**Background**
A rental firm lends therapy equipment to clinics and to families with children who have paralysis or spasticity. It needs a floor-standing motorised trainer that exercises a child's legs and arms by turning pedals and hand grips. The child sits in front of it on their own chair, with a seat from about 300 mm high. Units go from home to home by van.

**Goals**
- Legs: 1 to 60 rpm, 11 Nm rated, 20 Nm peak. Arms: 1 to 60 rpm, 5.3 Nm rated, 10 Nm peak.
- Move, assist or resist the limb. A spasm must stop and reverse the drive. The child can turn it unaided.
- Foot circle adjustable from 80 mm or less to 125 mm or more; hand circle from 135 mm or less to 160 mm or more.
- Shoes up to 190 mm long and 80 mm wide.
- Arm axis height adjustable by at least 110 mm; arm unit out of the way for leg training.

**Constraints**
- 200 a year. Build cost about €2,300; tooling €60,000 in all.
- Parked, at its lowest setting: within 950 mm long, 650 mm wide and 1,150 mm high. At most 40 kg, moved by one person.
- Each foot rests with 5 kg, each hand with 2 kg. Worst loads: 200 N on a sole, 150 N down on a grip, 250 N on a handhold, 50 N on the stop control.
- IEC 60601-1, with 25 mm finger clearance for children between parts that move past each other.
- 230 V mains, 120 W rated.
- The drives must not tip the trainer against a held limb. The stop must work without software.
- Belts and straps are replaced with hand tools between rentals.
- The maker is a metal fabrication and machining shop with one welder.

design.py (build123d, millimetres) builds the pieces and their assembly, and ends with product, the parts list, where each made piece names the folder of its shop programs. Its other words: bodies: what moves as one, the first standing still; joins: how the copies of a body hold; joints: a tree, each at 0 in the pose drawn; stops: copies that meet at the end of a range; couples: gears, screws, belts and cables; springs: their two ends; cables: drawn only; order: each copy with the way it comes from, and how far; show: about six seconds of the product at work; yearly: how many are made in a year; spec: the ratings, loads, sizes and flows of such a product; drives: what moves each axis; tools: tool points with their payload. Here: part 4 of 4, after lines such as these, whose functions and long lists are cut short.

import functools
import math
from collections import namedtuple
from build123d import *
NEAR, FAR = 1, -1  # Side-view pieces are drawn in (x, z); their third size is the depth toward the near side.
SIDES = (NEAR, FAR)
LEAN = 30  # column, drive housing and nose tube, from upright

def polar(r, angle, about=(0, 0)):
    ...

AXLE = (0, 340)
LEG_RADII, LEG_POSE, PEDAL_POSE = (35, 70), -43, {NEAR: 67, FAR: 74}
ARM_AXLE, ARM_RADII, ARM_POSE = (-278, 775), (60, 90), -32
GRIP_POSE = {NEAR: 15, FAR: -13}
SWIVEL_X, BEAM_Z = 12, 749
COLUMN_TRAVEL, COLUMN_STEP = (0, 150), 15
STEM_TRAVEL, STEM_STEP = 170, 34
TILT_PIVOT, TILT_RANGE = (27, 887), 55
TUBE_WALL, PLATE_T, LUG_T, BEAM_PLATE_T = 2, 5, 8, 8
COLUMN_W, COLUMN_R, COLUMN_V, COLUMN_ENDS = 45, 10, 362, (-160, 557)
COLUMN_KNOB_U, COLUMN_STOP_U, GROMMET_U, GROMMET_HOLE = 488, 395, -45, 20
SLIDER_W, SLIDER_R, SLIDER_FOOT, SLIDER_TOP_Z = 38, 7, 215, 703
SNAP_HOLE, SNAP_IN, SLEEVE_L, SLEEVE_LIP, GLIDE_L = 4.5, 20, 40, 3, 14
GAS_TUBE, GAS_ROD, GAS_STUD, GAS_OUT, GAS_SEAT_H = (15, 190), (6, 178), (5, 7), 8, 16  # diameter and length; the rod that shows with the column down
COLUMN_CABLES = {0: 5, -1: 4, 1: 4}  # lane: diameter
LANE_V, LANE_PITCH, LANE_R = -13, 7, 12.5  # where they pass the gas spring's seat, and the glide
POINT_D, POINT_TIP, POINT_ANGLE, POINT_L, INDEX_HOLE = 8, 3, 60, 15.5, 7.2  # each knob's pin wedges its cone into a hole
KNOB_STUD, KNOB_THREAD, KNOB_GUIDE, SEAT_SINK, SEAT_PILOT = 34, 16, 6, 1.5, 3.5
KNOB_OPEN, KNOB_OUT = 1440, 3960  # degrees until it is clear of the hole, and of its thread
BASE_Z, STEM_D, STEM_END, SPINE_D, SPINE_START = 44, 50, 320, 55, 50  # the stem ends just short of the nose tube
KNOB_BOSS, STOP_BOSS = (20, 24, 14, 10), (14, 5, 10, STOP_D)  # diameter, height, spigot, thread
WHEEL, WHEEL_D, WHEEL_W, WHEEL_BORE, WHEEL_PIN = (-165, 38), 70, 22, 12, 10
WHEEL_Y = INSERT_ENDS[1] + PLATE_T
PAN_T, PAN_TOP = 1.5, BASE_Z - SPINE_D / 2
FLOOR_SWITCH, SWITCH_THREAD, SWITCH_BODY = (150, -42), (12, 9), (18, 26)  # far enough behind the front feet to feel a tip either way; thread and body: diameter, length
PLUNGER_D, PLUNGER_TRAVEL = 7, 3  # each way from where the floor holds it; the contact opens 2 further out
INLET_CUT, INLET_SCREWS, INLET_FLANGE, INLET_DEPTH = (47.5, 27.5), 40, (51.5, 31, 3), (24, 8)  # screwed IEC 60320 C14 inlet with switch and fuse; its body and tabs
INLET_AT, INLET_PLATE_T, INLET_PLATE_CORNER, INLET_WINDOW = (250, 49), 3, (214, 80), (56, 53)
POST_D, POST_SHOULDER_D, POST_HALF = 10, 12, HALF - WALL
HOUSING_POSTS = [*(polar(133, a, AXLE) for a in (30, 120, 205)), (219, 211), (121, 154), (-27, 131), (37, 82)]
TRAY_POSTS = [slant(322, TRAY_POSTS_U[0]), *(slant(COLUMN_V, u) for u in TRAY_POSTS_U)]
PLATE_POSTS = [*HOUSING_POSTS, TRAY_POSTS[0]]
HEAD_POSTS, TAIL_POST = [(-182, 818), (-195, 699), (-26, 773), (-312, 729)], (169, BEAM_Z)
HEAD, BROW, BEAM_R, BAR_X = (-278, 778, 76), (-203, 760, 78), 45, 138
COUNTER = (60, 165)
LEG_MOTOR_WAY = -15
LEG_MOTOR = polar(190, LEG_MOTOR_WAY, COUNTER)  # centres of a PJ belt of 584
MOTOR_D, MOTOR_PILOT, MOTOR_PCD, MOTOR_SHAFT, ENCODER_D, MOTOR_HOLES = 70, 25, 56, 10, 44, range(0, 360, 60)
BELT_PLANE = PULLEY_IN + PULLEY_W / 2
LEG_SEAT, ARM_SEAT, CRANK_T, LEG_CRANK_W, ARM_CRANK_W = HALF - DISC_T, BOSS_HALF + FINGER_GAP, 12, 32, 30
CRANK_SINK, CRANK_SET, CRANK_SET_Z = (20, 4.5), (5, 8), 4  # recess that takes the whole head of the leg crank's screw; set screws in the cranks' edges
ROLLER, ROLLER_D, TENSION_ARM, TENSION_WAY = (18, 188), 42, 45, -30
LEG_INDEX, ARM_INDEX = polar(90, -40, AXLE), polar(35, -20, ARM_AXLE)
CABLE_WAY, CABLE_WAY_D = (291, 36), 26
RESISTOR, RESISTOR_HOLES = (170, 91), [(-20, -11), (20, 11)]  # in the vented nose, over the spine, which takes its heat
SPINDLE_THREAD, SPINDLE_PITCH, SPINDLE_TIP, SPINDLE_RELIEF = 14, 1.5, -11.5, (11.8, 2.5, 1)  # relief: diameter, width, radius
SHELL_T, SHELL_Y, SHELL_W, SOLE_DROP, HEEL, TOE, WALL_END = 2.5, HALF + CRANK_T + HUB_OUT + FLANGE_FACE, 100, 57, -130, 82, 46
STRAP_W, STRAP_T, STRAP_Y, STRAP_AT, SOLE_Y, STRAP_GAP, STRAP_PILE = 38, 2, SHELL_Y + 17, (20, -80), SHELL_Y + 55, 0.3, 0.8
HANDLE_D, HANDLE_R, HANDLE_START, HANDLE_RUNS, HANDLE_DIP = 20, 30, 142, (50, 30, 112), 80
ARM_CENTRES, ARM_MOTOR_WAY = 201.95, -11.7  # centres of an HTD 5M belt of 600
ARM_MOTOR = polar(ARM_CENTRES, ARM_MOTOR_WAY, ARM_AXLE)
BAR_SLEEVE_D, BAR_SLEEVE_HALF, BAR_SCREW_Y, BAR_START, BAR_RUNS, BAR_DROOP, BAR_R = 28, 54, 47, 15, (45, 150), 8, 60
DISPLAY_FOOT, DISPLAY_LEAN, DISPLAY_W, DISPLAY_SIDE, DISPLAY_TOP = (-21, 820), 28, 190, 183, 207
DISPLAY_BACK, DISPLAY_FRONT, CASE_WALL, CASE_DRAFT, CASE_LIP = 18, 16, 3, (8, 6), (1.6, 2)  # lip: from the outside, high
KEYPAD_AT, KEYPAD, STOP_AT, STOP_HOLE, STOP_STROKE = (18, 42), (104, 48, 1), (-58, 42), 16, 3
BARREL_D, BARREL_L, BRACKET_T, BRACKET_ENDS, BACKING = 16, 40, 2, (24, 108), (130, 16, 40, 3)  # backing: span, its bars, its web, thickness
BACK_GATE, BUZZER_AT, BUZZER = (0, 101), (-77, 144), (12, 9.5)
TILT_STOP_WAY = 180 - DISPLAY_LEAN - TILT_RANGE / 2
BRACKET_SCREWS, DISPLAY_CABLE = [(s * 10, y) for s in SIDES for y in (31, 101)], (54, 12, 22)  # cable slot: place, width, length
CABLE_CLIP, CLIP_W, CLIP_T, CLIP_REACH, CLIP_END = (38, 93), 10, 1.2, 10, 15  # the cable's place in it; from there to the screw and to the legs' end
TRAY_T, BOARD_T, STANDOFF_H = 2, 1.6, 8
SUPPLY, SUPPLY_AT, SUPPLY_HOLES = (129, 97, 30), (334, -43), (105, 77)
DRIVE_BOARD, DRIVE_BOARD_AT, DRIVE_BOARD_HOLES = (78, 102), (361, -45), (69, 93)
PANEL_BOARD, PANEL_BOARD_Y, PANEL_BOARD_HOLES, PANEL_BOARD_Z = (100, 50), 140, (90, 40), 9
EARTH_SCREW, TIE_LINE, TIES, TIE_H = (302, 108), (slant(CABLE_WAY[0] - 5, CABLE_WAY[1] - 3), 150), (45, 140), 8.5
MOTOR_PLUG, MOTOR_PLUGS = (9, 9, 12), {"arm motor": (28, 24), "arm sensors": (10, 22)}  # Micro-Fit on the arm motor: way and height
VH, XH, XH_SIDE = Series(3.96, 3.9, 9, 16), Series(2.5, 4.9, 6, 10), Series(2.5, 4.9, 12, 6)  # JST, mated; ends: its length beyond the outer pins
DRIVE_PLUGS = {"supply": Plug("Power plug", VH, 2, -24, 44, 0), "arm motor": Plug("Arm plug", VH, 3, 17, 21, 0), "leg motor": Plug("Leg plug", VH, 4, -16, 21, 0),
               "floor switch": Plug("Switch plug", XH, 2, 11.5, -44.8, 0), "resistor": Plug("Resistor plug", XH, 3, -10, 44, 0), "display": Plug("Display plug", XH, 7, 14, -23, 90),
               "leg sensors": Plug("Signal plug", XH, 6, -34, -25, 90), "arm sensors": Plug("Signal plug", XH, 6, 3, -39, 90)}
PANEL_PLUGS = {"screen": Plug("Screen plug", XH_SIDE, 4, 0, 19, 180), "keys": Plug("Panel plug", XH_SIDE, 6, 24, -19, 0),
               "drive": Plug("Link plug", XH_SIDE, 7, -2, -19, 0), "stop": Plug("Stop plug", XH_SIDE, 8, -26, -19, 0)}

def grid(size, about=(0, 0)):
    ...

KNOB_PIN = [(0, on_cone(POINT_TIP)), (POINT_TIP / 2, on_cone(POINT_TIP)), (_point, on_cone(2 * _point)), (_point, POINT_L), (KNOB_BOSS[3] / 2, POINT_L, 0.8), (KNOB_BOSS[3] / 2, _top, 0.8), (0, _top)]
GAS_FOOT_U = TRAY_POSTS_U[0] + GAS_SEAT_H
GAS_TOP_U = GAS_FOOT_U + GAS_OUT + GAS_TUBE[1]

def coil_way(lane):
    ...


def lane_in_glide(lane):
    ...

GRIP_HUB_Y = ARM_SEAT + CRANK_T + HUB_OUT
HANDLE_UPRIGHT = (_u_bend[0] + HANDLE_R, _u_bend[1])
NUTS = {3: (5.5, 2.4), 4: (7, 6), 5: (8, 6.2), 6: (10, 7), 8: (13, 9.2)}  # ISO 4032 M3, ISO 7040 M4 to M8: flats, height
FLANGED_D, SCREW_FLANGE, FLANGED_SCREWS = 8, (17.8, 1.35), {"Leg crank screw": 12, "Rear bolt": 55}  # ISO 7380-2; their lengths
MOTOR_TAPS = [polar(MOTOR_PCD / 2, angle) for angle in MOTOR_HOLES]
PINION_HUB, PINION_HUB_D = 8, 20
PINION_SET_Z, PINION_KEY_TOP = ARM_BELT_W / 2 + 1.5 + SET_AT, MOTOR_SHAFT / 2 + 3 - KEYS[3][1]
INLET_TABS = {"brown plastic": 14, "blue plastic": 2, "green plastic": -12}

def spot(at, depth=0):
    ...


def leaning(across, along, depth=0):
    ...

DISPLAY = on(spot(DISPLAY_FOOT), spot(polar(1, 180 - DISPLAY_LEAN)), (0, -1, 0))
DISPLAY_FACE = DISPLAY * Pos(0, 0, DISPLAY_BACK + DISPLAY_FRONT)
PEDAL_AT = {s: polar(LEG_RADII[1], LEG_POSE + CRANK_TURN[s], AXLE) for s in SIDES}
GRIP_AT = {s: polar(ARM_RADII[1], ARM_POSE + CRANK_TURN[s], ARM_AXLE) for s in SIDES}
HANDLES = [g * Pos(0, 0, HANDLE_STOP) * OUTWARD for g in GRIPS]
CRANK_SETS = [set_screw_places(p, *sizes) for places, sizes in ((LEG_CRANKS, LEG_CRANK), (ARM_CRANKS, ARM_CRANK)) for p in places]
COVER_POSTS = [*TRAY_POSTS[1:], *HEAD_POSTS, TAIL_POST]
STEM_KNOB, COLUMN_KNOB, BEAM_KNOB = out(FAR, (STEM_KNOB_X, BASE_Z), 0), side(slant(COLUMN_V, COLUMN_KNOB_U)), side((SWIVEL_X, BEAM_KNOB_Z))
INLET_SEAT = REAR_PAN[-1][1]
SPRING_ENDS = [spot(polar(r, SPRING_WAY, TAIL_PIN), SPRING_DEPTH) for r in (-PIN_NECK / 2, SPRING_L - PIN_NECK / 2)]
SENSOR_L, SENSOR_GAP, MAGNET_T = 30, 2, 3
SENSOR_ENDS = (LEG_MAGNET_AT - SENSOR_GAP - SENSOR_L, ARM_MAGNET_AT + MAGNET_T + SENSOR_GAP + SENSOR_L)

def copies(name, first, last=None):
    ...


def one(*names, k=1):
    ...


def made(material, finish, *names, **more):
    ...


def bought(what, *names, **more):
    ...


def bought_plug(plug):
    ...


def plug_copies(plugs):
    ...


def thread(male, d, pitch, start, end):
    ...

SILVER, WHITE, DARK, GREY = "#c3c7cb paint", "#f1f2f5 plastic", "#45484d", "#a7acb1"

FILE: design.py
MOTOR_THREADS = [thread(False, 5, 0.8, (*q, 0), (*q, 10)) for q in MOTOR_TAPS]
LEG_MOTOR_NAME = "permanent-magnet DC motor 24 V 80 W, 0.6 N m at 1250 rpm, with 500-line encoder"
ARM_MOTOR_NAME = "DC gear motor 24 V 40 W, planetary 5.3:1, 1.5 N m at 235 rpm, with 500-line encoder and Micro-Fit sockets, keyed shaft 10"
GAS_NAME = "gas spring 6/15 with M5 studs, stroke 160, length 353, 90 N"  # the head weighs 95 N along the column
STOP_NAME = "latching emergency stop button 16 mm, low body, 2 NC, 24 V 3 A"
SWITCH_NAME = "plunger limit switch M12 x 1, spring return, travel 6, 3 N, gold contact 1 NO, 24 V 0.1 A, with lead"
BUTTON_SCREWS = {"Supply screw": "M3x5", "Bracket screw": "M3x8", "Board screw": "M3x8", "Resistor screw": "M3x8", "Plate screw": "M3x8", "Seam screw": "M3x25",
                 "Earth screw": "M4x6", "Pedal screw": "M4x8", "Tray screw": "M4x10", "Cover screw": "M4x12", "Strap screw": "M4x12", "Clip screw": "M4x5", "Cuff stop": "M5x6", "Bar screw": "M4x8",
                 "Leg motor screw": "M5x12", "Arm motor screw": "M5x16", "Tension screw": "M5x12", "Stop screw": "M6x12", "Wheel screw": "M6x12", "Arm crank screw": "M6x16", "Tilt bolt": "M6x55"}
PIECES = {
    **made("mild steel S235", SILVER, "Column", "Nose tube", "Brace", "Drive plate", "Spine", "Leg hub", "Counter hub", "Plate post", "Cover post", "Knob boss", "Stop boss", "Foot lug", "Rear pan", "Front pan", "Finger guard",
           "Inlet plate", "Jack lug", "Stem", "Rear tube", "Wheel insert", "Wheel plate", "Wheel axle", "Inner column", "Spigot", "Swivel tube", "Swivel stop", "Head plate", "Tail plate", "Arm hub", "Bar sleeve", "Handlebar",
           "Display post", "Tilt barrel", "Display bracket", "Calf bar", "Crush tube", "Stop block", "Beam gusset"),
    **made("structural steel S355", SILVER, "Near shell", "Far shell"),
    **made("mild steel S235", DARK + " paint", "Handle"),
    **made("mild steel S235", "zinc steel", "Supply tray", "Board tray", "Backing plate", "Tension plate"),
    **made("steel C45", "chrome", "Leg crank", threads=[thread(False, SPINDLE_THREAD, SPINDLE_PITCH, (r, 0, CRANK_T), (r, 0, 0)) for r in LEG_RADII]),
    **made("steel C45", "chrome", "Arm crank", threads=[thread(False, SPINDLE_THREAD, SPINDLE_PITCH, (r, 0, CRANK_T), (r, 0, 0)) for r in ARM_RADII]),
    **made("steel C45", "blackened steel", "Leg axle", "Countershaft", "Roller pin"),
    **made("alloy steel 42CrMo4", "blackened steel", "Arm shaft"),
    **made("alloy steel 42CrMo4", "blackened steel", "Spindle", "Grip spindle", threads=[thread(True, SPINDLE_THREAD, SPINDLE_PITCH, (0, 0, -SPINDLE_RELIEF[1]), (0, 0, SPINDLE_TIP))]),
    **made("alloy steel 42CrMo4", "blackened steel", "Knob pin", threads=[thread(True, KNOB_BOSS[3], 1.5, (0, 0, POINT_L), (0, 0, KNOB_PIN[-1][1]))]),
    **made("free-cutting steel 11SMnPb30", "zinc steel", "Small pulley", "Motor pulley", "Bearing spacer", "Wheel cap"),
    **made("aluminium 6061-T6", "aluminium", "Large pulley", "Tension roller", "Pedal hub"),
    **made("aluminium 6061-T6", DARK + " paint", "Grip hub"),
    **made("aluminium A356", "aluminium", "Crank pulley"),
    **made("aluminium 5052-H32", "#b4bcc2 paint", "Crank disc", "Cuff"),
    **made("aluminium 5052-H32", GREY + " paint", "Side plate", "Beam panel", "Far panel"),
    **made("spring steel", "steel", "Tension spring"),
    **made("ABS V0", WHITE, "Near cover", "Far cover"),
    **made("ABS", WHITE, "Near beam cover", "Far beam cover", "Seam lug"),
    **made("PA12", "#d9dde2 plastic", "Nose cap"),
    **made("ABS", "#b0b5b9 plastic", "Display back", "Display front"),
    **made("PA12", "black plastic", "Column sleeve", "Column glide", "Spring seat"),
    **made("TPE", DARK + " plastic", "Hand guard"),
    **made("fabric", "black fabric", "Foot strap", "Calf strap"),
    **made("foam", "black foam", "Calf pad"),
    **made("rubber", "black rubber", "Sole pad"),
    **made("FR4", "green", "Drive board", "Panel board"),
    **bought("rubber machine foot 34 x 13.5 with M8 stud", "Foot", material="rubber", finish="black rubber", grams=22, threads=[thread(True, 8, 1.25, (0, 0, 0), (0, 0, LUG_T - 0.5))]),
    **bought("lobed knob 60 with brass bush M10 x 16", "Knob", material="PA6", finish=DARK + " plastic", grams=48, threads=[thread(False, KNOB_BOSS[3], 1.5, (0, 0, 0), (0, 0, KNOB_THREAD))]),
    **bought(GAS_NAME, "Gas spring", material="steel", finish="black paint", grams=90, threads=[thread(True, GAS_STUD[0], 0.8, (0, 0, 0), (0, 0, GAS_STUD[1]))]),
    **bought(GAS_NAME, "Gas spring rod", material="steel", finish="chrome", grams=41, threads=[thread(True, GAS_STUD[0], 0.8, (0, 0, 0), (0, 0, -GAS_STUD[1]))]),
    **bought("soft blanking plug for a 30 mm hole, head 34", "Pedal cap", material="rubber", finish=GREY + " rubber", grams=2.5),
    **bought("transport wheel 70 x 22, grey tyre, plain bore 12", "Wheel", material="PA6", finish="#7f878e plastic", grams=75),
    **bought("ball-end handlebar grip for 20 mm tube", "Ball grip", material="rubber", finish="#7d8187 rubber", grams=85),
    **bought("closed-end foam grip for 20 mm tube", "Foam grip", material="foam", finish=DARK + " rubber", grams=14),
    **bought("rubber grommet for a 20 mm hole in 2 mm sheet", "Grommet", material="rubber", finish="black rubber", grams=1.5),
    **bought("rubber grommet for a 26 mm hole in 5 mm plate", "Plate grommet", material="rubber", finish="black rubber", grams=2.5),
    **bought("oval rubber grommet for a slot 22 x 12 in a 5 mm wall", "Display grommet", material="rubber", finish="black rubber", grams=1),
    **bought("nylon P-clip 4 mm, 10 wide, M4, black", "Cable clip", material="PA6", finish="black plastic", grams=0.55, flexible=True),
    **bought("self-adhesive mount 19 x 19 with cable tie", "Cable tie", material="PA6", finish="white plastic", grams=1),
    **bought("ISO7089 M5", "Motor washer", "Tension washer"), **bought("STUD M5x16", "Cuff stud"), **bought("ISO7040 M5", "Cuff nut"),
    **{name: {"bought": "ISO7380 " + size, "finish": "zinc steel"} for name, size in BUTTON_SCREWS.items()},
    **bought("ISO4026 M4x4", "Pinion set screw"), **bought("ISO4026 M5x8", "Pulley set screw", "Crank set screw"), **bought("ISO4026 M6x8", "Post set screw"),
    **bought("ISO4017 M5x30", "Jack screw"), **bought("ISO10642 M3x8", "Inlet screw"),
    **bought("brass-padded M5 grub screw, 8 long", "Spindle lock", material="steel", finish="blackened steel", threads=[thread(True, CRANK_SET[0], 0.8, (0, 0, 0), (0, 0, -CRANK_SET[1]))]),  # drawn as one with its pad
    **bought("slotted spring pin ISO 8752 5 x 28, heavy duty, 17.54 kN", "Handle pin", material="spring steel", finish="oiled spring steel", grams=2.567),
    **bought("TAPPING 2.2x6.5", "Panel screw"), **bought("TAPPING 2.9x13", "Case screw"),
    **bought("ISO4032 M3", "Seam nut", "Plate nut"), **bought("ISO7040 M6", "Tilt nut"), **bought("ISO7040 M8", "Rear nut"), **bought("ISO4035 M8x1", "Sensor nut"),
    **bought("locknut ISO 7040 M4", "Strap nut", material="steel", finish="zinc steel", threads=[thread(False, 4, 0.7, (0, 0, 0), (0, 0, NUTS[4][1]))]), **bought("INSERT M5x8", "Stud insert"), **bought("STANDOFF M3x8", "Standoff"), **bought("MAGNET 6x3", "Index magnet"),
    **bought("BEARING 6203", "Axle bearing inner", "Axle bearing outer"), **bought("BEARING 6002", "Shaft bearing inner", "Shaft bearing outer"),
    **bought("double-row angular contact ball bearing 3202-2RS C3, 15 x 35 x 15.9, static load 6.8 kN", "Pivot bearing inner", "Pivot bearing outer", material="bearing steel 100Cr6", finish="steel"),
    **{name: {"bought": what, "material": "spring steel", "finish": "blackened steel", "flexible": True} for name, what in (
        ("Axle circlip", "internal circlip DIN 472 40 x 1.75"), ("Shaft circlip", "internal circlip DIN 472 32 x 1.2"), ("Pivot circlip", "internal circlip DIN 472 35 x 1.5"),
        ("Counter circlip", "external circlip DIN 471 12 x 1"), ("Arm circlip", "external circlip DIN 471 14 x 1"), ("Spindle circlip", "external circlip DIN 471 15 x 1"),
        ("Spigot circlip", "external circlip DIN 471 40 x 1.75"))},
    **bought("parallel key DIN6885 A 5 x 5 x 18, steel C45", "Axle key", material="steel", finish="steel"),
    **bought("parallel key DIN6885 A 4 x 4 x 10, steel C45", "Counter key", material="steel", finish="steel"),
    **bought("parallel key DIN6885 A 3 x 3 x 20, steel C45", "Pinion key", material="steel", finish="steel"),
    **bought("grooved pin with neck DIN 1469 8 x 30", "Spring pin", material="steel", finish="zinc steel"),
    **{name: {"bought": f"flanged button screw ISO 7380-2 M{FLANGED_D} x {length}, 10.9", "material": "steel", "finish": "zinc steel", "threads": [thread(True, FLANGED_D, 1.25, (0, 0, 0), (0, 0, -length))]}
       for name, length in FLANGED_SCREWS.items()},
    **bought("large washer ISO 7093 M6", "Arm crank washer", material="steel", finish="zinc steel"),
    **bought("fibre friction washer 6.4 x 14 x 1", "Friction washer", material="PA6", finish="black plastic"),
    **bought("flanged polymer bush 40 x 44 x 14", "Swivel bush", material="acetal (POM)", finish="dark grey plastic"),
    **bought("ring terminal M4 with toothed washer", "Earth tag", material="brass", finish="tin"),
    **bought(LEG_MOTOR_NAME, "Leg motor", material="steel", finish="black paint", grams=1850, threads=MOTOR_THREADS),
    **bought(LEG_MOTOR_NAME, "Leg motor rotor", material="steel", finish="steel", grams=32),
    **bought(ARM_MOTOR_NAME, "Arm motor", material="steel", finish="black paint", grams=1400, threads=MOTOR_THREADS),
    **bought(ARM_MOTOR_NAME, "Arm motor rotor", material="steel", finish="steel", grams=33),
    **bought("ribbed belt 5 PJ 889", "Crank belt", material="rubber", finish="black rubber", grams=38, flexible=True),
    **bought("ribbed belt 5 PJ 584", "Motor belt", material="rubber", finish="black rubber", grams=25, flexible=True),
    **bought("timing belt round-tooth 5 mm, 15 wide, endless, 600 long, 120 teeth", "Arm belt", material="rubber", finish="black rubber", grams=30.5, flexible=True),
    **bought("timing pulley HTD 5M, 60 teeth, without flanges, 15 mm belt, bore 14, keyway", "Arm pulley", material="aluminium", finish="aluminium"),
    **bought("HTD 5M motor pinion, 16 teeth, for a 15 mm belt, bore 10, keyway, hub tapped M4", "Arm pinion", material="steel", finish="blackened steel",
             threads=[thread(False, 4, 0.7, (PINION_HUB_D / 2, 0, PINION_SET_Z), (MOTOR_SHAFT / 2, 0, PINION_SET_Z))]),
    **bought("Hall index sensor M8 x 1, 5 V", "Index sensor", material="brass", finish="nickel", grams=12, threads=[thread(True, 8, 1, (0, 0, 0), (0, 0, SENSOR_L))]),
    **bought("aluminium-clad brake resistor 15 ohm 50 W", "Brake resistor", material="aluminium", finish="gold", grams=32),
    **bought("enclosed medical power supply 100-240 V to 24 V 200 W, 8.4 A, 129 x 97 x 30, with terminal cover", "Power supply", material="aluminium", finish="aluminium", grams=400,
             threads=[thread(False, 3, 0.5, (*q, 0), (*q, 4)) for q in grid(SUPPLY_HOLES)]),
    **bought("IEC appliance inlet with switch and fuse, C14, two-pole, fuses T 3.15 A, screwed, cut-out 27.5 x 47.5", "Mains inlet", material="PA6", finish="black plastic", grams=28),  # rocker and fuse drawer drawn as one with it
    **{plug.piece: bought_plug(plug) for plug in (*DRIVE_PLUGS.values(), *PANEL_PLUGS.values())},  # the header is soldered and the plug pulls out; drawn as one
    **bought(SWITCH_NAME, "Floor switch", material="brass", finish="nickel", grams=22, threads=[thread(True, SWITCH_THREAD[0], 1, (0, 0, 0), (0, 0, -SWITCH_THREAD[1]))]),
    **bought(SWITCH_NAME, "Floor switch plunger", material="acetal (POM)", finish="black plastic", grams=1),
    **bought("panel nut M12 x 1", "Floor switch nut", material="brass", finish="nickel", threads=[thread(False, SWITCH_THREAD[0], 1, (0, 0, 0), (0, 0, 3))]),
    **bought("5.7 inch colour TFT module with serial controller, 5 V 2 W", "Screen", material="glass", finish="black plastic", grams=160),
    **bought("self-adhesive membrane keypad, 8 keys", "Keypad", material="PET", finish="#5b7fa6 plastic", grams=8),
    **bought("self-adhesive polyester label 64 x 30, printed: do not hang on the grips", "Beam label", material="PET", finish="white plastic", grams=0.8),
    **bought("magnetic buzzer 12 x 9.5, 5 V 30 mA, with leads", "Buzzer", material="PA6", finish="black plastic", grams=2),
    **bought(STOP_NAME, "Stop button head", material="PA6", finish="red plastic", grams=5),
    **bought(STOP_NAME, "Stop button", material="PA6", finish="black plastic", grams=13, threads=[thread(True, STOP_HOLE, 1, (0, 0, 0), (0, 0, -11))]),
    **bought("panel nut M16 x 1", "Stop button nut", material="brass", finish="nickel", threads=[thread(False, STOP_HOLE, 1, (0, 0, 0), (0, 0, 3))]),
}

COLUMN_POSTS = len(TRAY_POSTS) - 1
HOUSING_SCREWS, BEAM_SCREWS = len(HOUSING_POSTS), len(HEAD_POSTS) + 1


SPINDLES = ["Spindle-1", "Spindle-2", "Grip spindle-1", "Grip spindle-2"]


def pivot_inside(k):
    return [SPINDLES[k - 1], *one("Pivot bearing inner", "Spindle circlip", k=k)]


def pivot_outside(k):
    return one("Pivot circlip", "Pivot bearing outer", k=k)


def both(*names):
    return one(*names) + one(*names, k=2)


SHELL_NAMES = {1: "Near shell-1", 2: "Far shell-1"}
BODIES = {
    "frame": ["Column-1"], "floor switch": ["Floor switch plunger-1"],
    "stabiliser": [*one("Stem", "Rear tube"), *both("Wheel insert", "Crush tube", "Wheel plate", "Wheel axle", "Wheel cap", "Wheel screw", "Rear bolt", "Rear nut"), *copies("Foot lug", 3, 4), *copies("Foot", 3, 4)],
    "near wheel": ["Wheel-1"], "far wheel": ["Wheel-2"], "stop button": ["Stop button head-1"],
    **{f"{name} knob": one("Knob pin", "Knob", k=k) for k, name in enumerate(("column", "stabiliser", "beam"), 1)},
    "leg crank": [*one("Leg axle", "Axle key", "Crank pulley", "Index magnet"), *both("Axle bearing inner", "Bearing spacer", "Crank disc", "Leg crank", "Leg crank screw"),
                  *copies("Crank set screw", 1, 4), *copies("Spindle lock", 1, 2), *pivot_inside(1), *pivot_inside(2)],
    "countershaft": [*one("Countershaft", "Small pulley", "Large pulley"), *both("Shaft bearing inner", "Counter key", "Counter circlip")],
    "leg rotor": one("Leg motor rotor", "Motor pulley", "Pulley set screw"),
    "roller": ["Tension roller-1", *one("Shaft bearing outer", "Shaft circlip", k=5)],
    **{f"{name} pedal": [SHELL_NAMES[k], *one("Pedal hub", "Pedal cap", "Calf bar", "Cuff", "Cuff stop", "Calf pad", "Calf strap", "Sole pad", k=k), *pivot_outside(k), *copies("Pedal screw", 3 * k - 2, 3 * k),
                         *(c for piece in ("Cuff stud", "Cuff nut", "Foot strap", "Strap screw", "Strap nut") for c in copies(piece, 2 * k - 1, 2 * k))] for k, name in ((1, "near"), (2, "far"))},
    "column": [*one("Inner column", "Column glide", "Stud insert", "Gas spring", "Spigot", "Spigot circlip", "Display post", "Post set screw", "Tilt barrel"), *both("Stop block")],
    "beam": [*one("Swivel tube", "Swivel stop", "Head plate", "Tail plate", "Arm hub", "Bar sleeve", "Arm motor", "Arm belt", "Near beam cover", "Far beam cover", "Beam panel", "Far panel"),
             *both("Swivel bush", "Handlebar", "Bar screw", "Ball grip", "Beam label"), *one("Index sensor", "Sensor nut", "Jack lug", "Jack screw", k=2), "Knob boss-3", *copies("Cover post", COLUMN_POSTS + 1, len(COVER_POSTS)),
             *copies("Beam gusset", 1, 4), *copies("Shaft bearing outer", 3, 4), *copies("Shaft circlip", 3, 4), *copies("Arm motor screw", 1, 4), *copies("Motor washer", 5, 8),
             *copies("Cover screw", 2 * HOUSING_SCREWS + 1, 2 * (HOUSING_SCREWS + BEAM_SCREWS))],
    "arm crank": [*one("Arm shaft", "Arm pulley", "Arm circlip"), *one("Axle key", "Index magnet", k=2), *copies("Shaft bearing inner", 3, 4),
                  *both("Arm crank", "Arm crank washer", "Arm crank screw"), *copies("Crank set screw", 5, 8), *copies("Spindle lock", 3, 4), *pivot_inside(3), *pivot_inside(4)],
    "arm rotor": one("Arm motor rotor", "Arm pinion", "Pinion key", "Pinion set screw"),
    **{f"{name} grip": [*one("Grip hub", "Hand guard", "Handle", "Handle pin", "Foam grip", k=k), *pivot_outside(k + 2)] for k, name in ((1, "near"), (2, "far"))},
    "display": [*one("Display bracket", "Display back", "Backing plate", "Buzzer", "Display front", "Panel board", "Screen", "Keypad", "Stop button", "Stop button nut", "Tilt bolt", "Tilt nut"), *both("Friction washer"),
                *one("Display grommet", "Cable clip", "Clip screw"), *copies("Bracket screw", 1, 4), *copies("Panel screw", 1, 4), *plug_copies(PANEL_PLUGS), *copies("Case screw", 1, 6)],
}


def joined(how, base, *others):
    return [[other, base, how] for other in others]


CRANKS = [*copies("Leg crank", 1, 2), *copies("Arm crank", 1, 2)]
PIVOT_HUBS = ["Pedal hub-1", "Pedal hub-2", "Grip hub-1", "Grip hub-2"]
JOINS = [
    # MIG welds, made in a jig before coating
    *joined("weld", "Column-1", *one("Nose tube", "Brace", "Drive plate", "Knob boss", "Stop boss"), *copies("Cover post", 1, COLUMN_POSTS)),
    *joined("weld", "Drive plate-1", *one("Brace", "Spine", "Leg hub", "Counter hub", "Jack lug"), *copies("Plate post", 1, len(PLATE_POSTS))),
    *joined("weld", "Spine-1", "Knob boss-2", "Stop boss-2", "Rear pan-1"),
    *joined("weld", "Nose tube-1", *one("Spine", "Rear pan", "Front pan", "Inlet plate"), *both("Foot lug")),
    *joined("weld", "Rear pan-1", *one("Finger guard", "Inlet plate")),
    *joined("weld", "Rear tube-1", "Stem-1", *copies("Foot lug", 3, 4)),
    *(join for k in (1, 2) for join in joined("weld", f"Wheel plate-{k}", *one("Wheel insert", "Wheel axle", k=k))),
    *([f"Crush tube-{k}", f"Wheel insert-{k}", "weld"] for k in (1, 2)),
    ["Stop block-1", "Spigot-1", "weld"], ["Stop block-2", "Tilt barrel-1", "weld"],  # no bead on the faces that stop or toward the swivel tube; the weld chamfer is not drawn
    *joined("weld", "Inner column-1", "Spigot-1"), *joined("weld", "Display post-1", "Tilt barrel-1"),
    *joined("weld", "Swivel tube-1", *one("Swivel stop", "Head plate", "Tail plate"), "Knob boss-3", *copies("Beam gusset", 1, 4)),
    *joined("weld", "Head plate-1", "Arm hub-1", "Jack lug-2", *copies("Beam gusset", 1, 4), *copies("Cover post", COLUMN_POSTS + 1, len(COVER_POSTS) - 1)),
    *joined("weld", "Tail plate-1", "Bar sleeve-1", f"Cover post-{len(COVER_POSTS)}"),
    *(["Calf bar-%d" % k, shell, "weld"] for k, shell in SHELL_NAMES.items()),
    # Bearings, bushes and pins; the shafts' outer rings slide into their hubs and lie between circlips
    *joined("press", "Leg axle-1", *both("Axle bearing inner")), *joined("press", "Countershaft-1", *both("Shaft bearing inner")), *joined("press", "Arm shaft-1", *copies("Shaft bearing inner", 3, 4)),
    *(join for k, (hub, shaft) in enumerate(zip(PIVOT_HUBS, SPINDLES), 1) for join in ([f"Pivot bearing outer-{k}", hub, "press"], [f"Pivot bearing inner-{k}", shaft, "press"])),
    *joined("press", "Roller pin-1", "Shaft bearing inner-5", "Tension plate-1"), ["Shaft bearing outer-5", "Tension roller-1", "press"],
    *(join for k in (1, 2) for join in joined("press", f"Cuff-{k}", *copies("Cuff stud", 2 * k - 1, 2 * k))),
    *(join for k in (1, 2) for join in ([f"Handle pin-{k}", f"Grip hub-{k}", "press"], [f"Pedal cap-{k}", f"Pedal hub-{k}", "press"])),
    *joined("press", "Swivel tube-1", *both("Swivel bush")), *joined("press", "Board tray-1", *copies("Standoff", 1, 4)),  # the standoffs clinch themselves in
    ["Spring pin-1", "Tension plate-1", "press"], ["Spring pin-2", "Drive plate-1", "press"], ["Stud insert-1", "Column glide-1", "press"], ["Stud insert-2", "Spring seat-1", "press"],
    *(join for k in (1, 2) for join in ([f"Ball grip-{k}", f"Handlebar-{k}", "press"], [f"Foam grip-{k}", f"Handle-{k}", "press"], [f"Hand guard-{k}", f"Grip hub-{k}", "press"])),
    ["Column sleeve-1", "Column-1", "snap"], ["Column glide-1", "Inner column-1", "snap"], ["Spring seat-1", "Cover post-1", "rests"],
    # Medium thread-locker on what turns both ways
    *joined("glue", "Leg axle-1", *both("Leg crank screw")), *joined("glue", "Arm shaft-1", *both("Arm crank screw")),
    ["Pulley set screw-1", "Motor pulley-1", "glue"], ["Pinion set screw-1", "Arm pinion-1", "glue"],
    *(join for k, name in enumerate(CRANKS, 1) for join in joined("glue", name, *copies("Crank set screw", 2 * k - 1, 2 * k))),
    # Retaining compound on what stays together
    *([f"Handle-{k}", f"Grip hub-{k}", "glue"] for k in (1, 2)), *([f"Knob-{k}", f"Knob pin-{k}", "glue"] for k in (1, 2, 3)),
    # Solvent cement on the lugs, epoxy on caps and magnets, contact adhesive on pads, tape under panels, labels, screen, keypad, buzzer and ties
    *joined("glue", "Nose tube-1", *both("Nose cap")), *joined("glue", "Drive plate-1", *both("Cable tie")),
    *joined("glue", "Near cover-1", *copies("Seam lug", 1, 3)), *joined("glue", "Far cover-1", *copies("Seam lug", 4, 6)),
    ["Beam panel-1", "Near beam cover-1", "glue"], ["Far panel-1", "Far beam cover-1", "glue"], ["Beam label-1", "Beam panel-1", "glue"], ["Beam label-2", "Far panel-1", "glue"], *joined("glue", "Display front-1", "Screen-1", "Keypad-1", "Buzzer-1"),
    ["Index magnet-1", "Crank pulley-1", "glue"], ["Index magnet-2", "Arm pulley-1", "glue"],
    *(join for k, shell in SHELL_NAMES.items() for join in ([f"Sole pad-{k}", shell, "glue"], [f"Calf pad-{k}", f"Cuff-{k}", "glue"])),
    *joined("solder", "Drive board-1", *plug_copies(DRIVE_PLUGS)), *joined("solder", "Panel board-1", *plug_copies(PANEL_PLUGS)),
]

ACROSS, ALONG_COLUMN = [0, 1, 0], leaning(0, 1)


def hinge(name, carrier, at, depth=0, **more):
    return {"name": name, "type": "hinge", "on": carrier, "moves": name, "at": spot(at, depth), "axis": ACROSS, **more}


def knob_screw(name, carrier, place):
    return {"name": name, "type": "screw", "on": carrier, "moves": name, "at": list(place.position), "axis": [round(v) for v in Plane(place).z_dir], "pitch": 1.5, "range": [0, KNOB_OUT], "comes_out": True}


# With the belts on, each motor is set by its jack screw and the tension plate by its spring, and all are screwed fast from the far side; so they and the spring count to their carriers
# Column, stabiliser and swivel lock where a knob's cone meets its hole; while the column's knob is open, the gas spring carries the head
# Pedal and grip radii are changed by easing the spindle's lock and screwing pedal or grip, as one piece, into the crank's other hole (35 N m), and the cuff by its row of holes; straps close by hook and loop; none is a joint
JOINTS = [
    knob_screw("column knob", "frame", COLUMN_KNOB), knob_screw("stabiliser knob", "frame", STEM_KNOB), knob_screw("beam knob", "beam", BEAM_KNOB),
    hinge("leg crank", "frame", AXLE), hinge("countershaft", "frame", COUNTER), hinge("leg rotor", "frame", LEG_MOTOR), hinge("roller", "frame", ROLLER, BELT_PLANE),
    *(hinge(f"{name} pedal", "leg crank", PEDAL_AT[s], s * SHELL_Y, holds_by="load") for s, name in ((NEAR, "near"), (FAR, "far"))),
    {"name": "stabiliser", "type": "slide", "on": "frame", "moves": "stabiliser", "at": [SPINE_START, 0, BASE_Z], "axis": [-1, 0, 0], "range": [0, STEM_TRAVEL], "holds_by": ["Knob pin-2", "Stem-1"],
     "after": {"stabiliser knob": KNOB_OPEN}},
    *(hinge(f"{name} wheel", "stabiliser", WHEEL, s * (WHEEL_Y + WHEEL_W / 2)) for s, name in ((NEAR, "near"), (FAR, "far"))),
    {"name": "column", "type": "slide", "on": "frame", "moves": "column", "at": leaning(COLUMN_V, COLUMN_ENDS[1]), "axis": ALONG_COLUMN, "range": list(COLUMN_TRAVEL), "holds_by": ["Knob pin-1", "Inner column-1"],
     "after": {"column knob": KNOB_OPEN}},
    {"name": "beam", "type": "hinge", "on": "column", "moves": "beam", "at": [SWIVEL_X, 0, BEAM_Z], "axis": [0, 0, 1], "range": [0, 180], "holds_by": ["Knob pin-3", "Spigot-1"],
     "after": {"beam knob": KNOB_OPEN}},
    hinge("arm crank", "beam", ARM_AXLE), hinge("arm rotor", "beam", ARM_MOTOR),
    *(hinge(f"{name} grip", "arm crank", GRIP_AT[s], s * (GRIP_HUB_Y + 12), holds_by="hand") for s, name in ((NEAR, "near"), (FAR, "far"))),
    hinge("display", "column", TILT_PIVOT, range=[0, TILT_RANGE], holds_by=["Friction washer-1", "Tilt barrel-1"]),
    {"name": "stop button", "type": "slide", "on": "display", "moves": "stop button", "at": list((DISPLAY_FACE * Pos(*STOP_AT)).position), "axis": spot(polar(-1, 180 - DISPLAY_LEAN)),
     "range": [0, STOP_STROKE], "holds_by": ["Stop button head-1", "Stop button-1"]},
    {"name": "floor switch", "type": "slide", "on": "frame", "moves": "floor switch", "at": [*FLOOR_SWITCH, PAN_TOP], "axis": [0, 0, 1], "range": [-PLUNGER_TRAVEL, PLUNGER_TRAVEL], "holds_by": "load"},
]

def lead(d, finish, *runs, bend=3.5):
    """A cable along the corners of each (body, corners) run; bend: its radius in diameters."""
    corners = [(body, Vector(*q)) for body, points in runs for q in points]
    ways = [(b - a).normalized() for (_, a), (_, b) in zip(corners, corners[1:])]
    points = [(corners[0][0], corners[0][1], ways[0])]
    for (body, q), before, after in zip(corners[1:], ways, ways[1:]):
        back = bend * d * math.tan(math.radians(before.get_angle(after)) / 2)
        for there, way in ((q - before * back, before), (q + after * back, after)):
            if (there - points[-1][1]).dot(way) > 2:
                points.append((body, there, way))
    if (corners[-1][1] - points[-1][1]).length < 2:
        points.pop()
    points.append((*corners[-1], ways[-1]))
    return {"d": d, "finish": finish, "through": [[body, [round(v, 2) for v in q], [round(v, 3) for v in way]] for body, q, way in points]}


def from_plug(name, rise, aside=0):
    plug = DRIVE_PLUGS[name]
    top = POST_HALF + STANDOFF_H + BOARD_T + plug.series.height
    return [leaning(DRIVE_BOARD_AT[0] + plug.x, DRIVE_BOARD_AT[1] + plug.y + aside, depth) for depth in (top, rise)]


def in_display(*points):
    return [tuple((DISPLAY * Pos(*q)).position) for q in points]


def to_far_side(across, along, rise):
    v, u = CABLE_WAY[0] + across, CABLE_WAY[1] + along
    return [leaning(v, 17, rise), leaning(v, u - 8, 42), leaning(v, u, 14)]


def up_the_column(name, lane, entry, bore):
    """From the board round its tray into the column, through a coil round the gas spring that pays out the column's travel, and up the spigot."""
    u = DRIVE_BOARD_AT[1] + DRIVE_PLUGS[name].y
    front, rear, depth = 407, COLUMN_V + LANE_V, lane * LANE_PITCH
    down = [*from_plug(name, 77), leaning(front, u, 77), leaning(front, (u + GROMMET_U) / 2, 32), leaning(front, GROMMET_U + entry[0], entry[1]), leaning(rear, GROMMET_U + entry[0], depth), leaning(rear, GAS_FOOT_U + 8, depth)]
    coil = [polar(18.5, coil_way(lane) + 60 * k) for k in range(19)]
    coil = [leaning(COLUMN_V + x, 70 + 5.6 * k, y) for k, (x, y) in enumerate(coil)]
    x, y = lane_in_glide(lane)
    up = [*(leaning(COLUMN_V + x, along, y) for along in (SLIDER_FOOT - GLIDE_L - 10, GAS_TOP_U + 25)), (SWIVEL_X + bore[0], bore[1], SLIDER_TOP_Z - 3)]
    return [("frame", down + coil[lane + 1:]), ("column", up)]  # each joins its coil without doubling back


def to_arm_motor(name, bore, z):
    """Out of the spigot's window and round it in a loop that pays out the swivel, to a plug."""
    way, height = MOTOR_PLUGS[name]
    loop = [(SWIVEL_X + bore[0], bore[1], z), (SWIVEL_X + 3, 31, z), (SWIVEL_X + 32, 31, z - 2)]
    plug = [spot(polar(MOTOR_D / 2 + MOTOR_PLUG[2] + reach, way, ARM_MOTOR), BEAM_PLATE_T / 2 + height) for reach in (12, 0)]
    return [("column", loop), ("beam", [(SWIVEL_X + 32, -30, z - 8), (SWIVEL_X - 6, -30, z - 12), *plug])]


def under_arm_motor():
    """The arm index sensor's lead shares the encoder's plug, and runs from it round under the motor."""
    way, height = MOTOR_PLUGS["arm sensors"]
    corners = [(MOTOR_PLUG[2], way), (MOTOR_PLUG[2] + 14, way), (MOTOR_PLUG[2] + 18, way - 20), *((8, angle) for angle in range(-45, -181, -45))]
    return [spot(polar(MOTOR_D / 2 + reach, angle, ARM_MOTOR), BEAM_PLATE_T / 2 + height) for reach, angle in corners]


TERMINALS = SUPPLY_AT[0] - SUPPLY[0] / 2 + 8, -(POST_HALF + TRAY_T + SUPPLY[2] - 12)
CLIP_Z = CASE_WALL + BACKING[3] + CLIP_T + COLUMN_CABLES[1] / 2
PANEL_MOUTH = PANEL_BOARD_Y + PANEL_PLUGS["drive"].y - XH_SIDE.depth / 2, PANEL_BOARD_Z + BOARD_T + XH_SIDE.height / 2
RESISTOR_ENDS = [polar(s * 34, 0, RESISTOR) for s in SIDES]
UNDER_MOTOR = [polar(MOTOR_D / 2 + 22, way, LEG_MOTOR) for way in (10, -45, -105)]
# Rails. Mains 100-240 V, 2.2 A: fused and switched inlet > supply; its earth goes on to the frame. 24 V 8.4 A: supply > 10 A fuse on the drive board.
#   Switched 24 V: 16 A relay, closed once a resistor has charged the bus > both bridges. 5 V 1 A: regulator on the drive board > logic, sensors, display.
#   Stop loop 24 V, fused 100 mA: one contact of the stop button lies in the relay's coil circuit; the other feeds the bridges' enable inputs through the floor switch.
#   The motors' bus clamps itself, with or without mains: it drives its own chopper at 30 V, and a suppressor diode takes the peaks above 33 V.
# Leg motor (4.5 A; comparators end it at 8 A): leg bridge, 2 x 1 mm2. Arm motor (2.3 A; ended at 4.5 A): arm bridge, 2 x 0.75 mm2 up the column.
#   Legs and arms train in turn, and the board enables only one bridge, so the supply gives 8.2 A at most. Both brake through the chopper into the resistor.
#   A shunt in each motor's lead gives the torque in all four quadrants, 0.07 N m a count at the pedals.
# Encoders and index sensors: counter inputs, by the leg and arm sensor cables. Screen, keypad, buzzer and stop button: panel board, by the display cable. There is no fan and no holding brake.
CABLES = [
    *(lead(2.4, colour, ("frame", [*(spot((INLET_AT[0] + x, INLET_AT[1]), sum(INLET_DEPTH) + run - INLET_SEAT) for run in (0, 10)), leaning(TERMINALS[0], u, -72), leaning(TERMINALS[0], u, TERMINALS[1])]))
      for (colour, x), u in zip(INLET_TABS.items(), (-76, -66, -56))),
    lead(2.4, "green plastic", ("frame", [leaning(TERMINALS[0] - 2, -52, TERMINALS[1]), leaning(TERMINALS[0] - 2, -52, -66), leaning(254, -60, -66), leaning(254, -64, -22), leaning(290, -62, -14), spot(polar(4, 180, EARTH_SCREW), -4)])),
    lead(5, "black rubber", ("frame", [*from_plug("supply", 78), *to_far_side(4, 0, 78), leaning(CABLE_WAY[0] + 4, CABLE_WAY[1], -14), leaning(288, 25, -40), leaning(280, 12, -84),
                                       leaning(TERMINALS[0], -24, -84), leaning(TERMINALS[0], -24, TERMINALS[1])])),
    lead(5, "black rubber", ("frame", [*from_plug("leg motor", 94), spot(polar(MOTOR_D / 2, LEAN, LEG_MOTOR), 94)])),
    lead(3.5, "grey rubber", ("frame", [*from_plug("leg sensors", 112), spot(polar(ENCODER_D / 2, -10, LEG_MOTOR), 112)])),
    lead(3, "grey rubber", ("frame", [*from_plug("leg sensors", 70, 5), leaning(322, 10, 70), *to_far_side(-5, -3, 66), *(spot(polar(r, TIE_LINE[1], TIE_LINE[0]), -PLATE_T / 2 - TIE_H) for r in (0, TIES[1] + 12)),
                                      spot(polar(TIES[1] + 30, TIE_LINE[1], TIE_LINE[0]), -29), spot(LEG_INDEX, -29), spot(LEG_INDEX, SENSOR_ENDS[0])])),
    *(lead(2, "red plastic", ("frame", [*from_plug("resistor", 80 - s * 1.5, -s * 1.5), *(spot(q, 80 - s * 1.5) for q in UNDER_MOTOR), spot(end, 45), spot(end, 11.7)])) for s, end in zip(SIDES, RESISTOR_ENDS)),
    lead(3, "grey rubber", ("frame", [*from_plug("floor switch", 76), (290, -60, 62), (*FLOOR_SWITCH, 62), (*FLOOR_SWITCH, PAN_TOP + SWITCH_BODY[1])])),
    lead(COLUMN_CABLES[0], "black rubber", *up_the_column("arm motor", 0, (4, 0), (-2.6, 2.6)), *to_arm_motor("arm motor", (-2.6, 2.6), 787), bend=3),
    lead(COLUMN_CABLES[-1], "grey rubber", *up_the_column("arm sensors", -1, (-3, -3.5), (2.6, 2.6)), *to_arm_motor("arm sensors", (2.6, 2.6), 781)),
    lead(3, "grey rubber", ("beam", [*under_arm_motor(), spot((-150, 752), 24), spot((-200, 758), 35), spot(ARM_INDEX, 35), spot(ARM_INDEX, SENSOR_ENDS[1])])),
    lead(COLUMN_CABLES[1], "grey rubber", *up_the_column("display", 1, (-3, 3.5), (0, -3)), ("column", [(SWIVEL_X, -3, 840), (SWIVEL_X + 1, 0, 860)]),
         ("display", in_display((0, DISPLAY_CABLE[0] + 2, 0), (0, DISPLAY_CABLE[0] - 2, 20), (34, 24, 20), (68, 24, 18), (68, CABLE_CLIP[1], CLIP_Z), (PANEL_PLUGS["drive"].x, CABLE_CLIP[1], CLIP_Z),
                                (PANEL_PLUGS["drive"].x, 110, PANEL_MOUTH[1]), (PANEL_PLUGS["drive"].x, *PANEL_MOUTH)))),  # the loop before the clip has 90 to spare, and the tilt takes 27
    lead(3, "red plastic", ("display", in_display((STOP_AT[0], STOP_AT[1] + 7, 15), (STOP_AT[0], 75, 15), (PANEL_PLUGS["stop"].x, 100, 15), (PANEL_PLUGS["stop"].x, *PANEL_MOUTH)))),
    lead(2, "black plastic", ("display", in_display((*BUZZER_AT, 21.5), (*BUZZER_AT, 14), (-62, 106, 15), (PANEL_PLUGS["stop"].x - 4, 106, 15), (PANEL_PLUGS["stop"].x - 4, *PANEL_MOUTH)))),
    lead(0.5, "grey plastic", ("display", in_display((KEYPAD_AT[0], KEYPAD_AT[1] + 18, 34), (KEYPAD_AT[0], KEYPAD_AT[1] + 18, 15), (PANEL_PLUGS["keys"].x, 100, 15), (PANEL_PLUGS["keys"].x, *PANEL_MOUTH)))),
    lead(1.2, "grey plastic", ("display", in_display((0, 2 * PANEL_BOARD_Y - PANEL_MOUTH[0], PANEL_MOUTH[1]), (0, PANEL_BOARD_Y + 34, PANEL_MOUTH[1]), (0, PANEL_BOARD_Y + 34, 24.5)))),
]


def put(names, way=None, travel=60, **more):
    return {"put": [names] if isinstance(names, str) else names, **({"from": list(way), "travel": travel} if way else {}), **more}


def group(name, steps, way, travel):
    return [{"group": name, "steps": steps}, put("@" + name, way, travel)]


def bearing(kind, k):
    return [f"{kind} bearing inner-{k}", f"{kind} bearing outer-{k}"]


FROM = {NEAR: (0, -1, 0), FAR: (0, 1, 0)}
ABOVE, BELOW, BEHIND, AHEAD, BACK_OF_COLUMN = (0, 0, 1), (0, 0, -1), (-1, 0, 0), (1, 0, 0), leaning(-1, 0)
FACE, BACK = spot(polar(1, 180 - DISPLAY_LEAN)), spot(polar(-1, 180 - DISPLAY_LEAN))
PAIR = ((1, NEAR), (2, FAR))


def shaft_steps(shaft, kind, k):
    """A shaft takes its bearings on the bench, pressed on their inner rings, and slides into its hub by hand against the far circlip."""
    return [put(f"{kind} circlip-{k}", FROM[FAR], 20), *group(shaft, [put(shaft + "-1"), put(bearing(kind, k), FROM[FAR], 95), put(bearing(kind, k + 1), FROM[NEAR], 70)], FROM[NEAR], 135),
            put(f"{kind} circlip-{k + 1}", FROM[NEAR], 55)]


def cup_steps(k, s):
    """The bearing is pressed on its spindle by its inner ring, and then into the cup by a sleeve on its outer ring."""
    inside = [put(SPINDLES[k - 1]), put(bearing("Pivot", k), FROM[s], 30), put(f"Spindle circlip-{k}", FROM[s], 15)]
    return [put(PIVOT_HUBS[k - 1]), *group(f"spindle {k}", inside, FROM[-s], 40), put(f"Pivot circlip-{k}", FROM[-s], 45)]


def crank_steps(k, s, name):
    steps = [put(f"{name}{part}-{(k - 1) % 2 + 1}", FROM[s], 30) for part in ("", " washer", " screw") if name + part in PIECES]
    return [*steps, *(put(f"Crank set screw-{2 * k - 1 + j}", Plane(CRANK_SETS[k - 1][j]).z_dir, 15) for j in (0, 1))]


def lock_step(k):
    return put(f"Spindle lock-{k}", Plane(CRANK_SETS[k - 1][-1]).z_dir, 15)


def pedal_steps(k, s):
    sole = spot(polar(1, PEDAL_POSE[s] + 90))
    cuff = [put(f"Cuff-{k}"), put(copies("Cuff stud", 2 * k - 1, 2 * k), FROM[s], 20), put(f"Calf pad-{k}", FROM[s], 80), put(f"Calf strap-{k}", in_place="wound")]
    shell = [put(SHELL_NAMES[k]), put(f"Calf bar-{k}", FROM[s], 20), *group(f"pedal hub {k}", cup_steps(k, s), FROM[-s], 30), put(copies("Pedal screw", 3 * k - 2, 3 * k), FROM[s], 20),
             put(f"Cuff stop-{k}", FROM[s], 20), *group(f"cuff {k}", cuff, FROM[s], 30), put(copies("Cuff nut", 2 * k - 1, 2 * k), FROM[-s], 15)]
    return [*group(f"pedal {k}", shell, FROM[s], 60), lock_step(k), put(f"Pedal cap-{k}", FROM[s], 20), put(copies("Foot strap", 2 * k - 1, 2 * k), in_place="threaded"),
            put(copies("Strap screw", 2 * k - 1, 2 * k), sole, 20), put(copies("Strap nut", 2 * k - 1, 2 * k), spot(polar(-1, PEDAL_POSE[s] + 90)), 15), put(f"Sole pad-{k}", path=[[4 * v for v in sole], spot(polar(220, PEDAL_POSE[s]))])]


def grip_steps(k, s):
    up, ahead = (spot(polar(1, angle - GRIP_POSE[s])) for angle in (90, 0))
    grip = [*cup_steps(k + 2, s), put(f"Hand guard-{k}", FROM[s], 90), put(f"Handle-{k}", FROM[s], 60), put(f"Handle pin-{k}", ahead, 35), put(f"Foam grip-{k}", up, 125)]
    return [*group(f"grip {k}", grip, FROM[s], 40), lock_step(k + 2)]


def cover_steps(k, s, cover, *more):
    steps = [put(cover), put(copies("Seam lug", 3 * k - 2, 3 * k), AHEAD, 30), *more]
    return [*group(f"cover {k}", steps, FROM[s], 300), put(copies("Cover screw", HOUSING_SCREWS * (k - 1) + 1, HOUSING_SCREWS * k), FROM[s], 20)]


def knob_steps(k, s):
    return group(f"knob {k}", [put(f"Knob pin-{k}"), put(f"Knob-{k}", FROM[s], 20)], FROM[s], 45)


def jack_step(k, way):
    return put(f"Jack screw-{k}", spot(polar(-1, way)), 25)


ROLLER_STEPS = [put("Tension roller-1"), *group("roller pin", [put("Roller pin-1"), put(bearing("Shaft", 5), FROM[NEAR], 20), put("Spindle circlip-5", FROM[NEAR], 15)], FROM[FAR], 30), put("Shaft circlip-5", FROM[FAR], 30)]
ORDER = [
    put("Column-1"), put(one("Nose tube", "Brace"), BACK_OF_COLUMN), put("Drive plate-1", BACK_OF_COLUMN), put("Spine-1", BEHIND, 300),
    put([*one("Leg hub", "Counter hub"), *copies("Plate post", 1, len(PLATE_POSTS))], FROM[FAR], 80),
    put([*one("Knob boss", "Jack lug"), *copies("Cover post", 1, COLUMN_POSTS)], FROM[NEAR], 80), put(["Knob boss-2", "Stop boss-1"], FROM[FAR], 20),
    put(["Stop boss-2", *one("Rear pan", "Front pan")], BELOW, 12), put("Finger guard-1", FROM[NEAR], 160), put("Inlet plate-1", FROM[FAR], 160), put(both("Foot lug"), BEHIND), put(both("Foot"), BELOW, 12),
    *group("stabiliser", [put("Rear tube-1"), put("Stem-1", AHEAD), put(copies("Foot lug", 3, 4), BELOW, 12),
                          *(step for k, s in PAIR for step in group(f"wheel carrier {k}", [put(f"Wheel plate-{k}"), put(f"Wheel axle-{k}", FROM[s], 20), put(f"Wheel insert-{k}", FROM[-s], 20),
                                                                                     put(f"Crush tube-{k}", ABOVE, 45)], FROM[s], 140)),
                          put(both("Rear bolt"), ABOVE), put(both("Rear nut"), BELOW, 12), put(copies("Foot", 3, 4), BELOW, 12),
                          *(put(f"{name}-{k}", FROM[s], 30) for k, s in PAIR for name in ("Wheel", "Wheel cap", "Wheel screw"))], BEHIND, 300),
    put("Stop screw-2", BELOW, 15), put(one("Floor switch", "Floor switch plunger"), ABOVE, 25), put("Floor switch nut-1", BELOW, 12),
    *shaft_steps("Leg axle", "Axle", 1), *shaft_steps("Countershaft", "Shaft", 1),
    put("Spring pin-2", FROM[NEAR], 30),
    *group("tensioner", [put("Tension plate-1"), put("Spring pin-1", FROM[NEAR], 30), *group("roller", ROLLER_STEPS, FROM[NEAR], 30)], FROM[NEAR], 60),
    put("Tension washer-1", FROM[FAR], 25), put("Tension screw-1", FROM[FAR], 25),  # the pivot, left easy
    put(one("Leg motor", "Leg motor rotor"), FROM[NEAR], 60), put("Motor pulley-1", FROM[FAR], 40), put("Pulley set screw-1", spot(polar(1, LEG_MOTOR_WAY)), 12),
    *(put(copies(name, 1, 4), FROM[FAR], 20) for name in ("Motor washer", "Leg motor screw")),  # left easy
    put("Bearing spacer-1", FROM[NEAR], 45), put("Bearing spacer-2", FROM[FAR], 25),
    put("Axle key-1", spot(polar(1, LEG_POSE)), 12), *(put(f"Counter key-{k}", path=[[6, 0, 0], [0, 30 * s, 0]]) for k, s in ((1, FAR), (2, NEAR))),
    *group("crank pulley", [put("Crank pulley-1"), put("Index magnet-1", FROM[FAR], 15)], FROM[NEAR], 50),
    put("Small pulley-1", FROM[NEAR], 30), put("Large pulley-1", FROM[FAR], 30), *(put(f"Counter circlip-{k}", FROM[s], 15) for k, s in PAIR),
    put(one("Crank belt", "Motor belt"), in_place="wound"),
    put("Tension spring-1", FROM[FAR], 30), put("Tension washer-2", FROM[FAR], 25), put("Tension screw-2", FROM[FAR], 25),  # the belt is run in, and both screws are tightened
    jack_step(1, LEG_MOTOR_WAY),  # the motor's four screws are tightened
    put("Brake resistor-1", FROM[NEAR], 40), put(both("Resistor screw"), FROM[NEAR], 25),
    put(one("Index sensor", "Earth tag"), FROM[FAR], 40), put(one("Sensor nut", "Earth screw"), FROM[FAR], 25), put("Grommet-1", leaning(1, 0), 15),
    put([*one("Plate grommet"), *both("Cable tie")], FROM[FAR], 15),
    *group("supply", [put("Supply tray-1"), put("Power supply-1", FROM[FAR], 20), put(copies("Supply screw", 1, 4), FROM[NEAR], 15)], FROM[FAR], 40), put(copies("Tray screw", 4, 6), FROM[FAR], 20),
    put("Mains inlet-1", FROM[FAR], 40), put(both("Inlet screw"), FROM[FAR], 15),  # wired while the frame is open
    *group("controller", [put("Board tray-1"), put(copies("Standoff", 1, 4), FROM[FAR], 15),
                          *group("drive board", [put("Drive board-1"), put(plug_copies(DRIVE_PLUGS), FROM[NEAR], 15)], FROM[NEAR], 20),
                          put(copies("Board screw", 1, 4), FROM[NEAR], 15)], FROM[NEAR], 40), put(copies("Tray screw", 1, 3), FROM[NEAR], 20),
    *group("inner column", [put("Inner column-1"), put("Spigot-1", ABOVE, 20), put("Stop block-1", ABOVE, 20), put("Column sleeve-1", leaning(0, -1), 380),
                            *group("balance", [put("Column glide-1"), put("Stud insert-1", leaning(0, -1), 50), put(one("Gas spring", "Gas spring rod"), leaning(0, -1), 50),
                                               *group("seat", [put("Spring seat-1"), put("Stud insert-2", ALONG_COLUMN, 15)], leaning(0, -1), 15)], leaning(0, -1), 40)],
           ALONG_COLUMN, 560),  # the cables are coiled round the gas spring on the bench, and take their plugs' housings once they are threaded
    put("Stop screw-1", FROM[FAR], 20), *knob_steps(1, NEAR),
    *group("beam", [put("Swivel tube-1"), put("Swivel stop-1", BEHIND, 30), put("Head plate-1", BEHIND, 30), put("Tail plate-1", AHEAD, 30),
                    *(put([f"Beam gusset-{k}", f"Beam gusset-{k + 2}"], FROM[s], 30) for k, s in PAIR),
                    put([*one("Arm hub", "Bar sleeve"), "Knob boss-3", "Jack lug-2", *copies("Cover post", COLUMN_POSTS + 1, len(COVER_POSTS))], FROM[NEAR], 80), put("Swivel bush-1", BELOW, 25), put("Swivel bush-2", ABOVE, 25),
                    *shaft_steps("Arm shaft", "Shaft", 3), put(one("Arm motor", "Arm motor rotor"), FROM[NEAR], 60), put(copies("Motor washer", 5, 8), FROM[FAR], 20), put(copies("Arm motor screw", 1, 4), FROM[FAR], 20),
                    put("Pinion key-1", spot(polar(1, ARM_MOTOR_WAY)), 6), put("Arm pinion-1", FROM[FAR], 40), put("Pinion set screw-1", spot(polar(1, ARM_MOTOR_WAY)), 10), put("Axle key-2", spot(polar(1, ARM_POSE)), 12),
                    *group("arm pulley", [put("Arm pulley-1"), put("Index magnet-2", FROM[NEAR], 15)], FROM[FAR], 90), put("Arm circlip-1", FROM[FAR], 60), put("Arm belt-1", in_place="wound"),
                    jack_step(2, ARM_MOTOR_WAY), put("Index sensor-2", FROM[NEAR], 40), put("Sensor nut-2", FROM[NEAR], 30)], ABOVE, 140),
    put("Spigot circlip-1", ABOVE, 70),
    *group("post", [put("Display post-1"), put("Tilt barrel-1", FROM[NEAR], 50), put("Stop block-2", spot(polar(1, TILT_STOP_WAY)), 15)], ABOVE, 40), put("Post set screw-1", FROM[FAR], 15),
    *(put(f"Friction washer-{k}", FROM[s], 15) for k, s in PAIR),
    *group("display", [put("Display back-1"), put("Backing plate-1", FACE, 30), put("Display bracket-1", BACK, 20), put(copies("Bracket screw", 1, 4), BACK, 30),
                       put("Display grommet-1", BACK, 15), put("Cable clip-1", FACE, 20), put("Clip screw-1", FACE, 20),
                       *group("panel board", [put("Panel board-1"), put(plug_copies(PANEL_PLUGS), FACE, 15)], FACE, 30), put(copies("Panel screw", 1, 4), FACE, 20),
                       *group("display front", [put("Display front-1"), put(one("Screen", "Buzzer"), BACK, 25), put("Keypad-1", FACE, 30), put(one("Stop button", "Stop button head"), FACE, 30), put("Stop button nut-1", BACK, 25)], FACE, 30),
                       put(copies("Case screw", 1, 6), BACK, 35)], spot(polar(1, TILT_STOP_WAY)), 50),
    put("Tilt bolt-1", FROM[NEAR], 70), put("Tilt nut-1", FROM[FAR], 15),
    *cover_steps(1, NEAR, "Near cover-1", put("Side plate-1", FROM[NEAR], 20), put(copies("Plate screw", 1, 4), FROM[NEAR], 20), put(copies("Plate nut", 1, 4), FROM[FAR], 15)),
    *cover_steps(2, FAR, "Far cover-1"),
    put(copies("Seam screw", 1, 3), FROM[NEAR], 30), put(copies("Seam nut", 1, 3), FROM[FAR], 12), *knob_steps(2, FAR), *(put(f"Nose cap-{k}", FROM[s], 25) for k, s in PAIR),
    *(step for (k, s), cover, panel in zip(PAIR, ("Near beam cover-1", "Far beam cover-1"), ("Beam panel-1", "Far panel-1")) for step in (
        put(cover, FROM[s], 120), put(copies("Cover screw", 2 * HOUSING_SCREWS + BEAM_SCREWS * (k - 1) + 1, 2 * HOUSING_SCREWS + BEAM_SCREWS * k), FROM[s], 20), put(panel, FROM[s], 30), put(f"Beam label-{k}", FROM[s], 15))),
    *knob_steps(3, NEAR),
    *(step for k, s in PAIR for step in (
        put(f"Crank disc-{k}", FROM[s], 30), *crank_steps(k, s, "Leg crank"), *crank_steps(k + 2, s, "Arm crank"),
        *pedal_steps(k, s), *grip_steps(k, s), put(f"Handlebar-{k}", FROM[s], 60), put(f"Bar screw-{k}", BELOW, 12),
        put(f"Ball grip-{k}", (0, -s * polar(1, BAR_DROOP)[0], -polar(1, BAR_DROOP)[1]), 160))),
]


HANDS = {s: list((place * Pos(HANDLE_UPRIGHT[0], HANDLE_UPRIGHT[1] + HANDLE_RUNS[2] / 2)).position) for s, place in zip(SIDES, HANDLES)}


def pedalling(turn):
    return {"leg crank": turn, "near pedal": -turn, "far pedal": -turn}


def cranking(turn):
    return {"arm crank": turn, "near grip": -turn, "far grip": -turn}


product = {
    "name": "Children's motor-assisted arm and leg trainer",
    "yearly": 200,
    "pieces": PIECES,
    "bodies": BODIES,
    "joins": JOINS,
    "joints": JOINTS,
    "stops": [*({"joint": "stabiliser", "at": at, "between": ["Stem-1", "Stop screw-2"]} for at in (0, STEM_TRAVEL)),
              *({"joint": "column", "at": at, "between": ["Inner column-1", "Stop screw-1"]} for at in COLUMN_TRAVEL),
              *({"joint": "beam", "at": at, "between": ["Swivel stop-1", "Stop block-1"]} for at in (0, 180)),
              *({"joint": "display", "at": at, "between": ["Display bracket-1", "Stop block-2"]} for at in (0, TILT_RANGE))],
    "couples": [{"follows": "countershaft", "drive": "leg crank", "between": ["Small pulley-1", "Crank pulley-1"], "belt": "Crank belt-1"},
                {"follows": "leg rotor", "drive": "countershaft", "between": ["Motor pulley-1", "Large pulley-1"], "belt": "Motor belt-1"},
                {"follows": "roller", "drive": "leg crank", "between": ["Tension roller-1", "Crank pulley-1"], "belt": "Crank belt-1", "crossed": True},
                {"follows": "arm rotor", "drive": "arm crank", "between": ["Arm pinion-1", "Arm pulley-1"], "belt": "Arm belt-1"}],
    "springs": [{"copy": "Tension spring-1", "from": ["frame", SPRING_ENDS[0]], "to": ["frame", SPRING_ENDS[1]]}],
    "drives": [{"joint": "leg crank", "by": ["Leg motor-1", "Leg motor rotor-1"], "rated": 11, "peak": 20, "speed": 360, "brake": False},
               {"joint": "arm crank", "by": ["Arm motor-1", "Arm motor rotor-1"], "rated": 5.3, "peak": 10, "speed": 360, "brake": False}],
    "tools": [*({"on": SHELL_NAMES[k], "at": spot(PEDAL_AT[s], s * SOLE_Y), "payload_kg": 5} for k, s in PAIR),
              *({"on": f"Handle-{k}", "at": HANDS[s], "payload_kg": 2} for k, s in PAIR)],
    "cables": CABLES,
    "order": ORDER,
    "show": [{"move": pedalling(720), "seconds": 2, "steady": True},
             {"move": {"column knob": KNOB_OPEN, "stabiliser knob": KNOB_OPEN}, "seconds": 0.4},
             {"move": {"column": 6 * COLUMN_STEP, "stabiliser": STEM_TRAVEL, "display": 30}, "seconds": 0.8},
             {"move": {"column knob": 0, "stabiliser knob": 0}, "seconds": 0.4},
             {"move": cranking(720), "seconds": 2, "steady": True},
             {"move": {"beam knob": KNOB_OPEN}, "seconds": 0.3},
             {"move": {"beam": 180}, "seconds": 1.2},
             {"move": {"beam knob": 0}, "seconds": 0.3}],
    "spec": {"size": [850, 603, 1015], "grams": 33000, "volts": 230, "watts": 120,
             "loads": [{"on": "Near shell-1", "newtons": 200, "way": spot(polar(-1, PEDAL_POSE[NEAR] + 90)), "at": spot(polar(-SOLE_DROP, PEDAL_POSE[NEAR] + 90, PEDAL_AT[NEAR]), SOLE_Y)},
                       {"on": "Handle-1", "newtons": 150, "way": [0, 0, -1], "at": HANDS[NEAR]},
                       {"on": "Handlebar-1", "newtons": 250, "way": [0, 0, -1], "at": [BAR_X, -170, BEAM_Z - 15]}]},
}
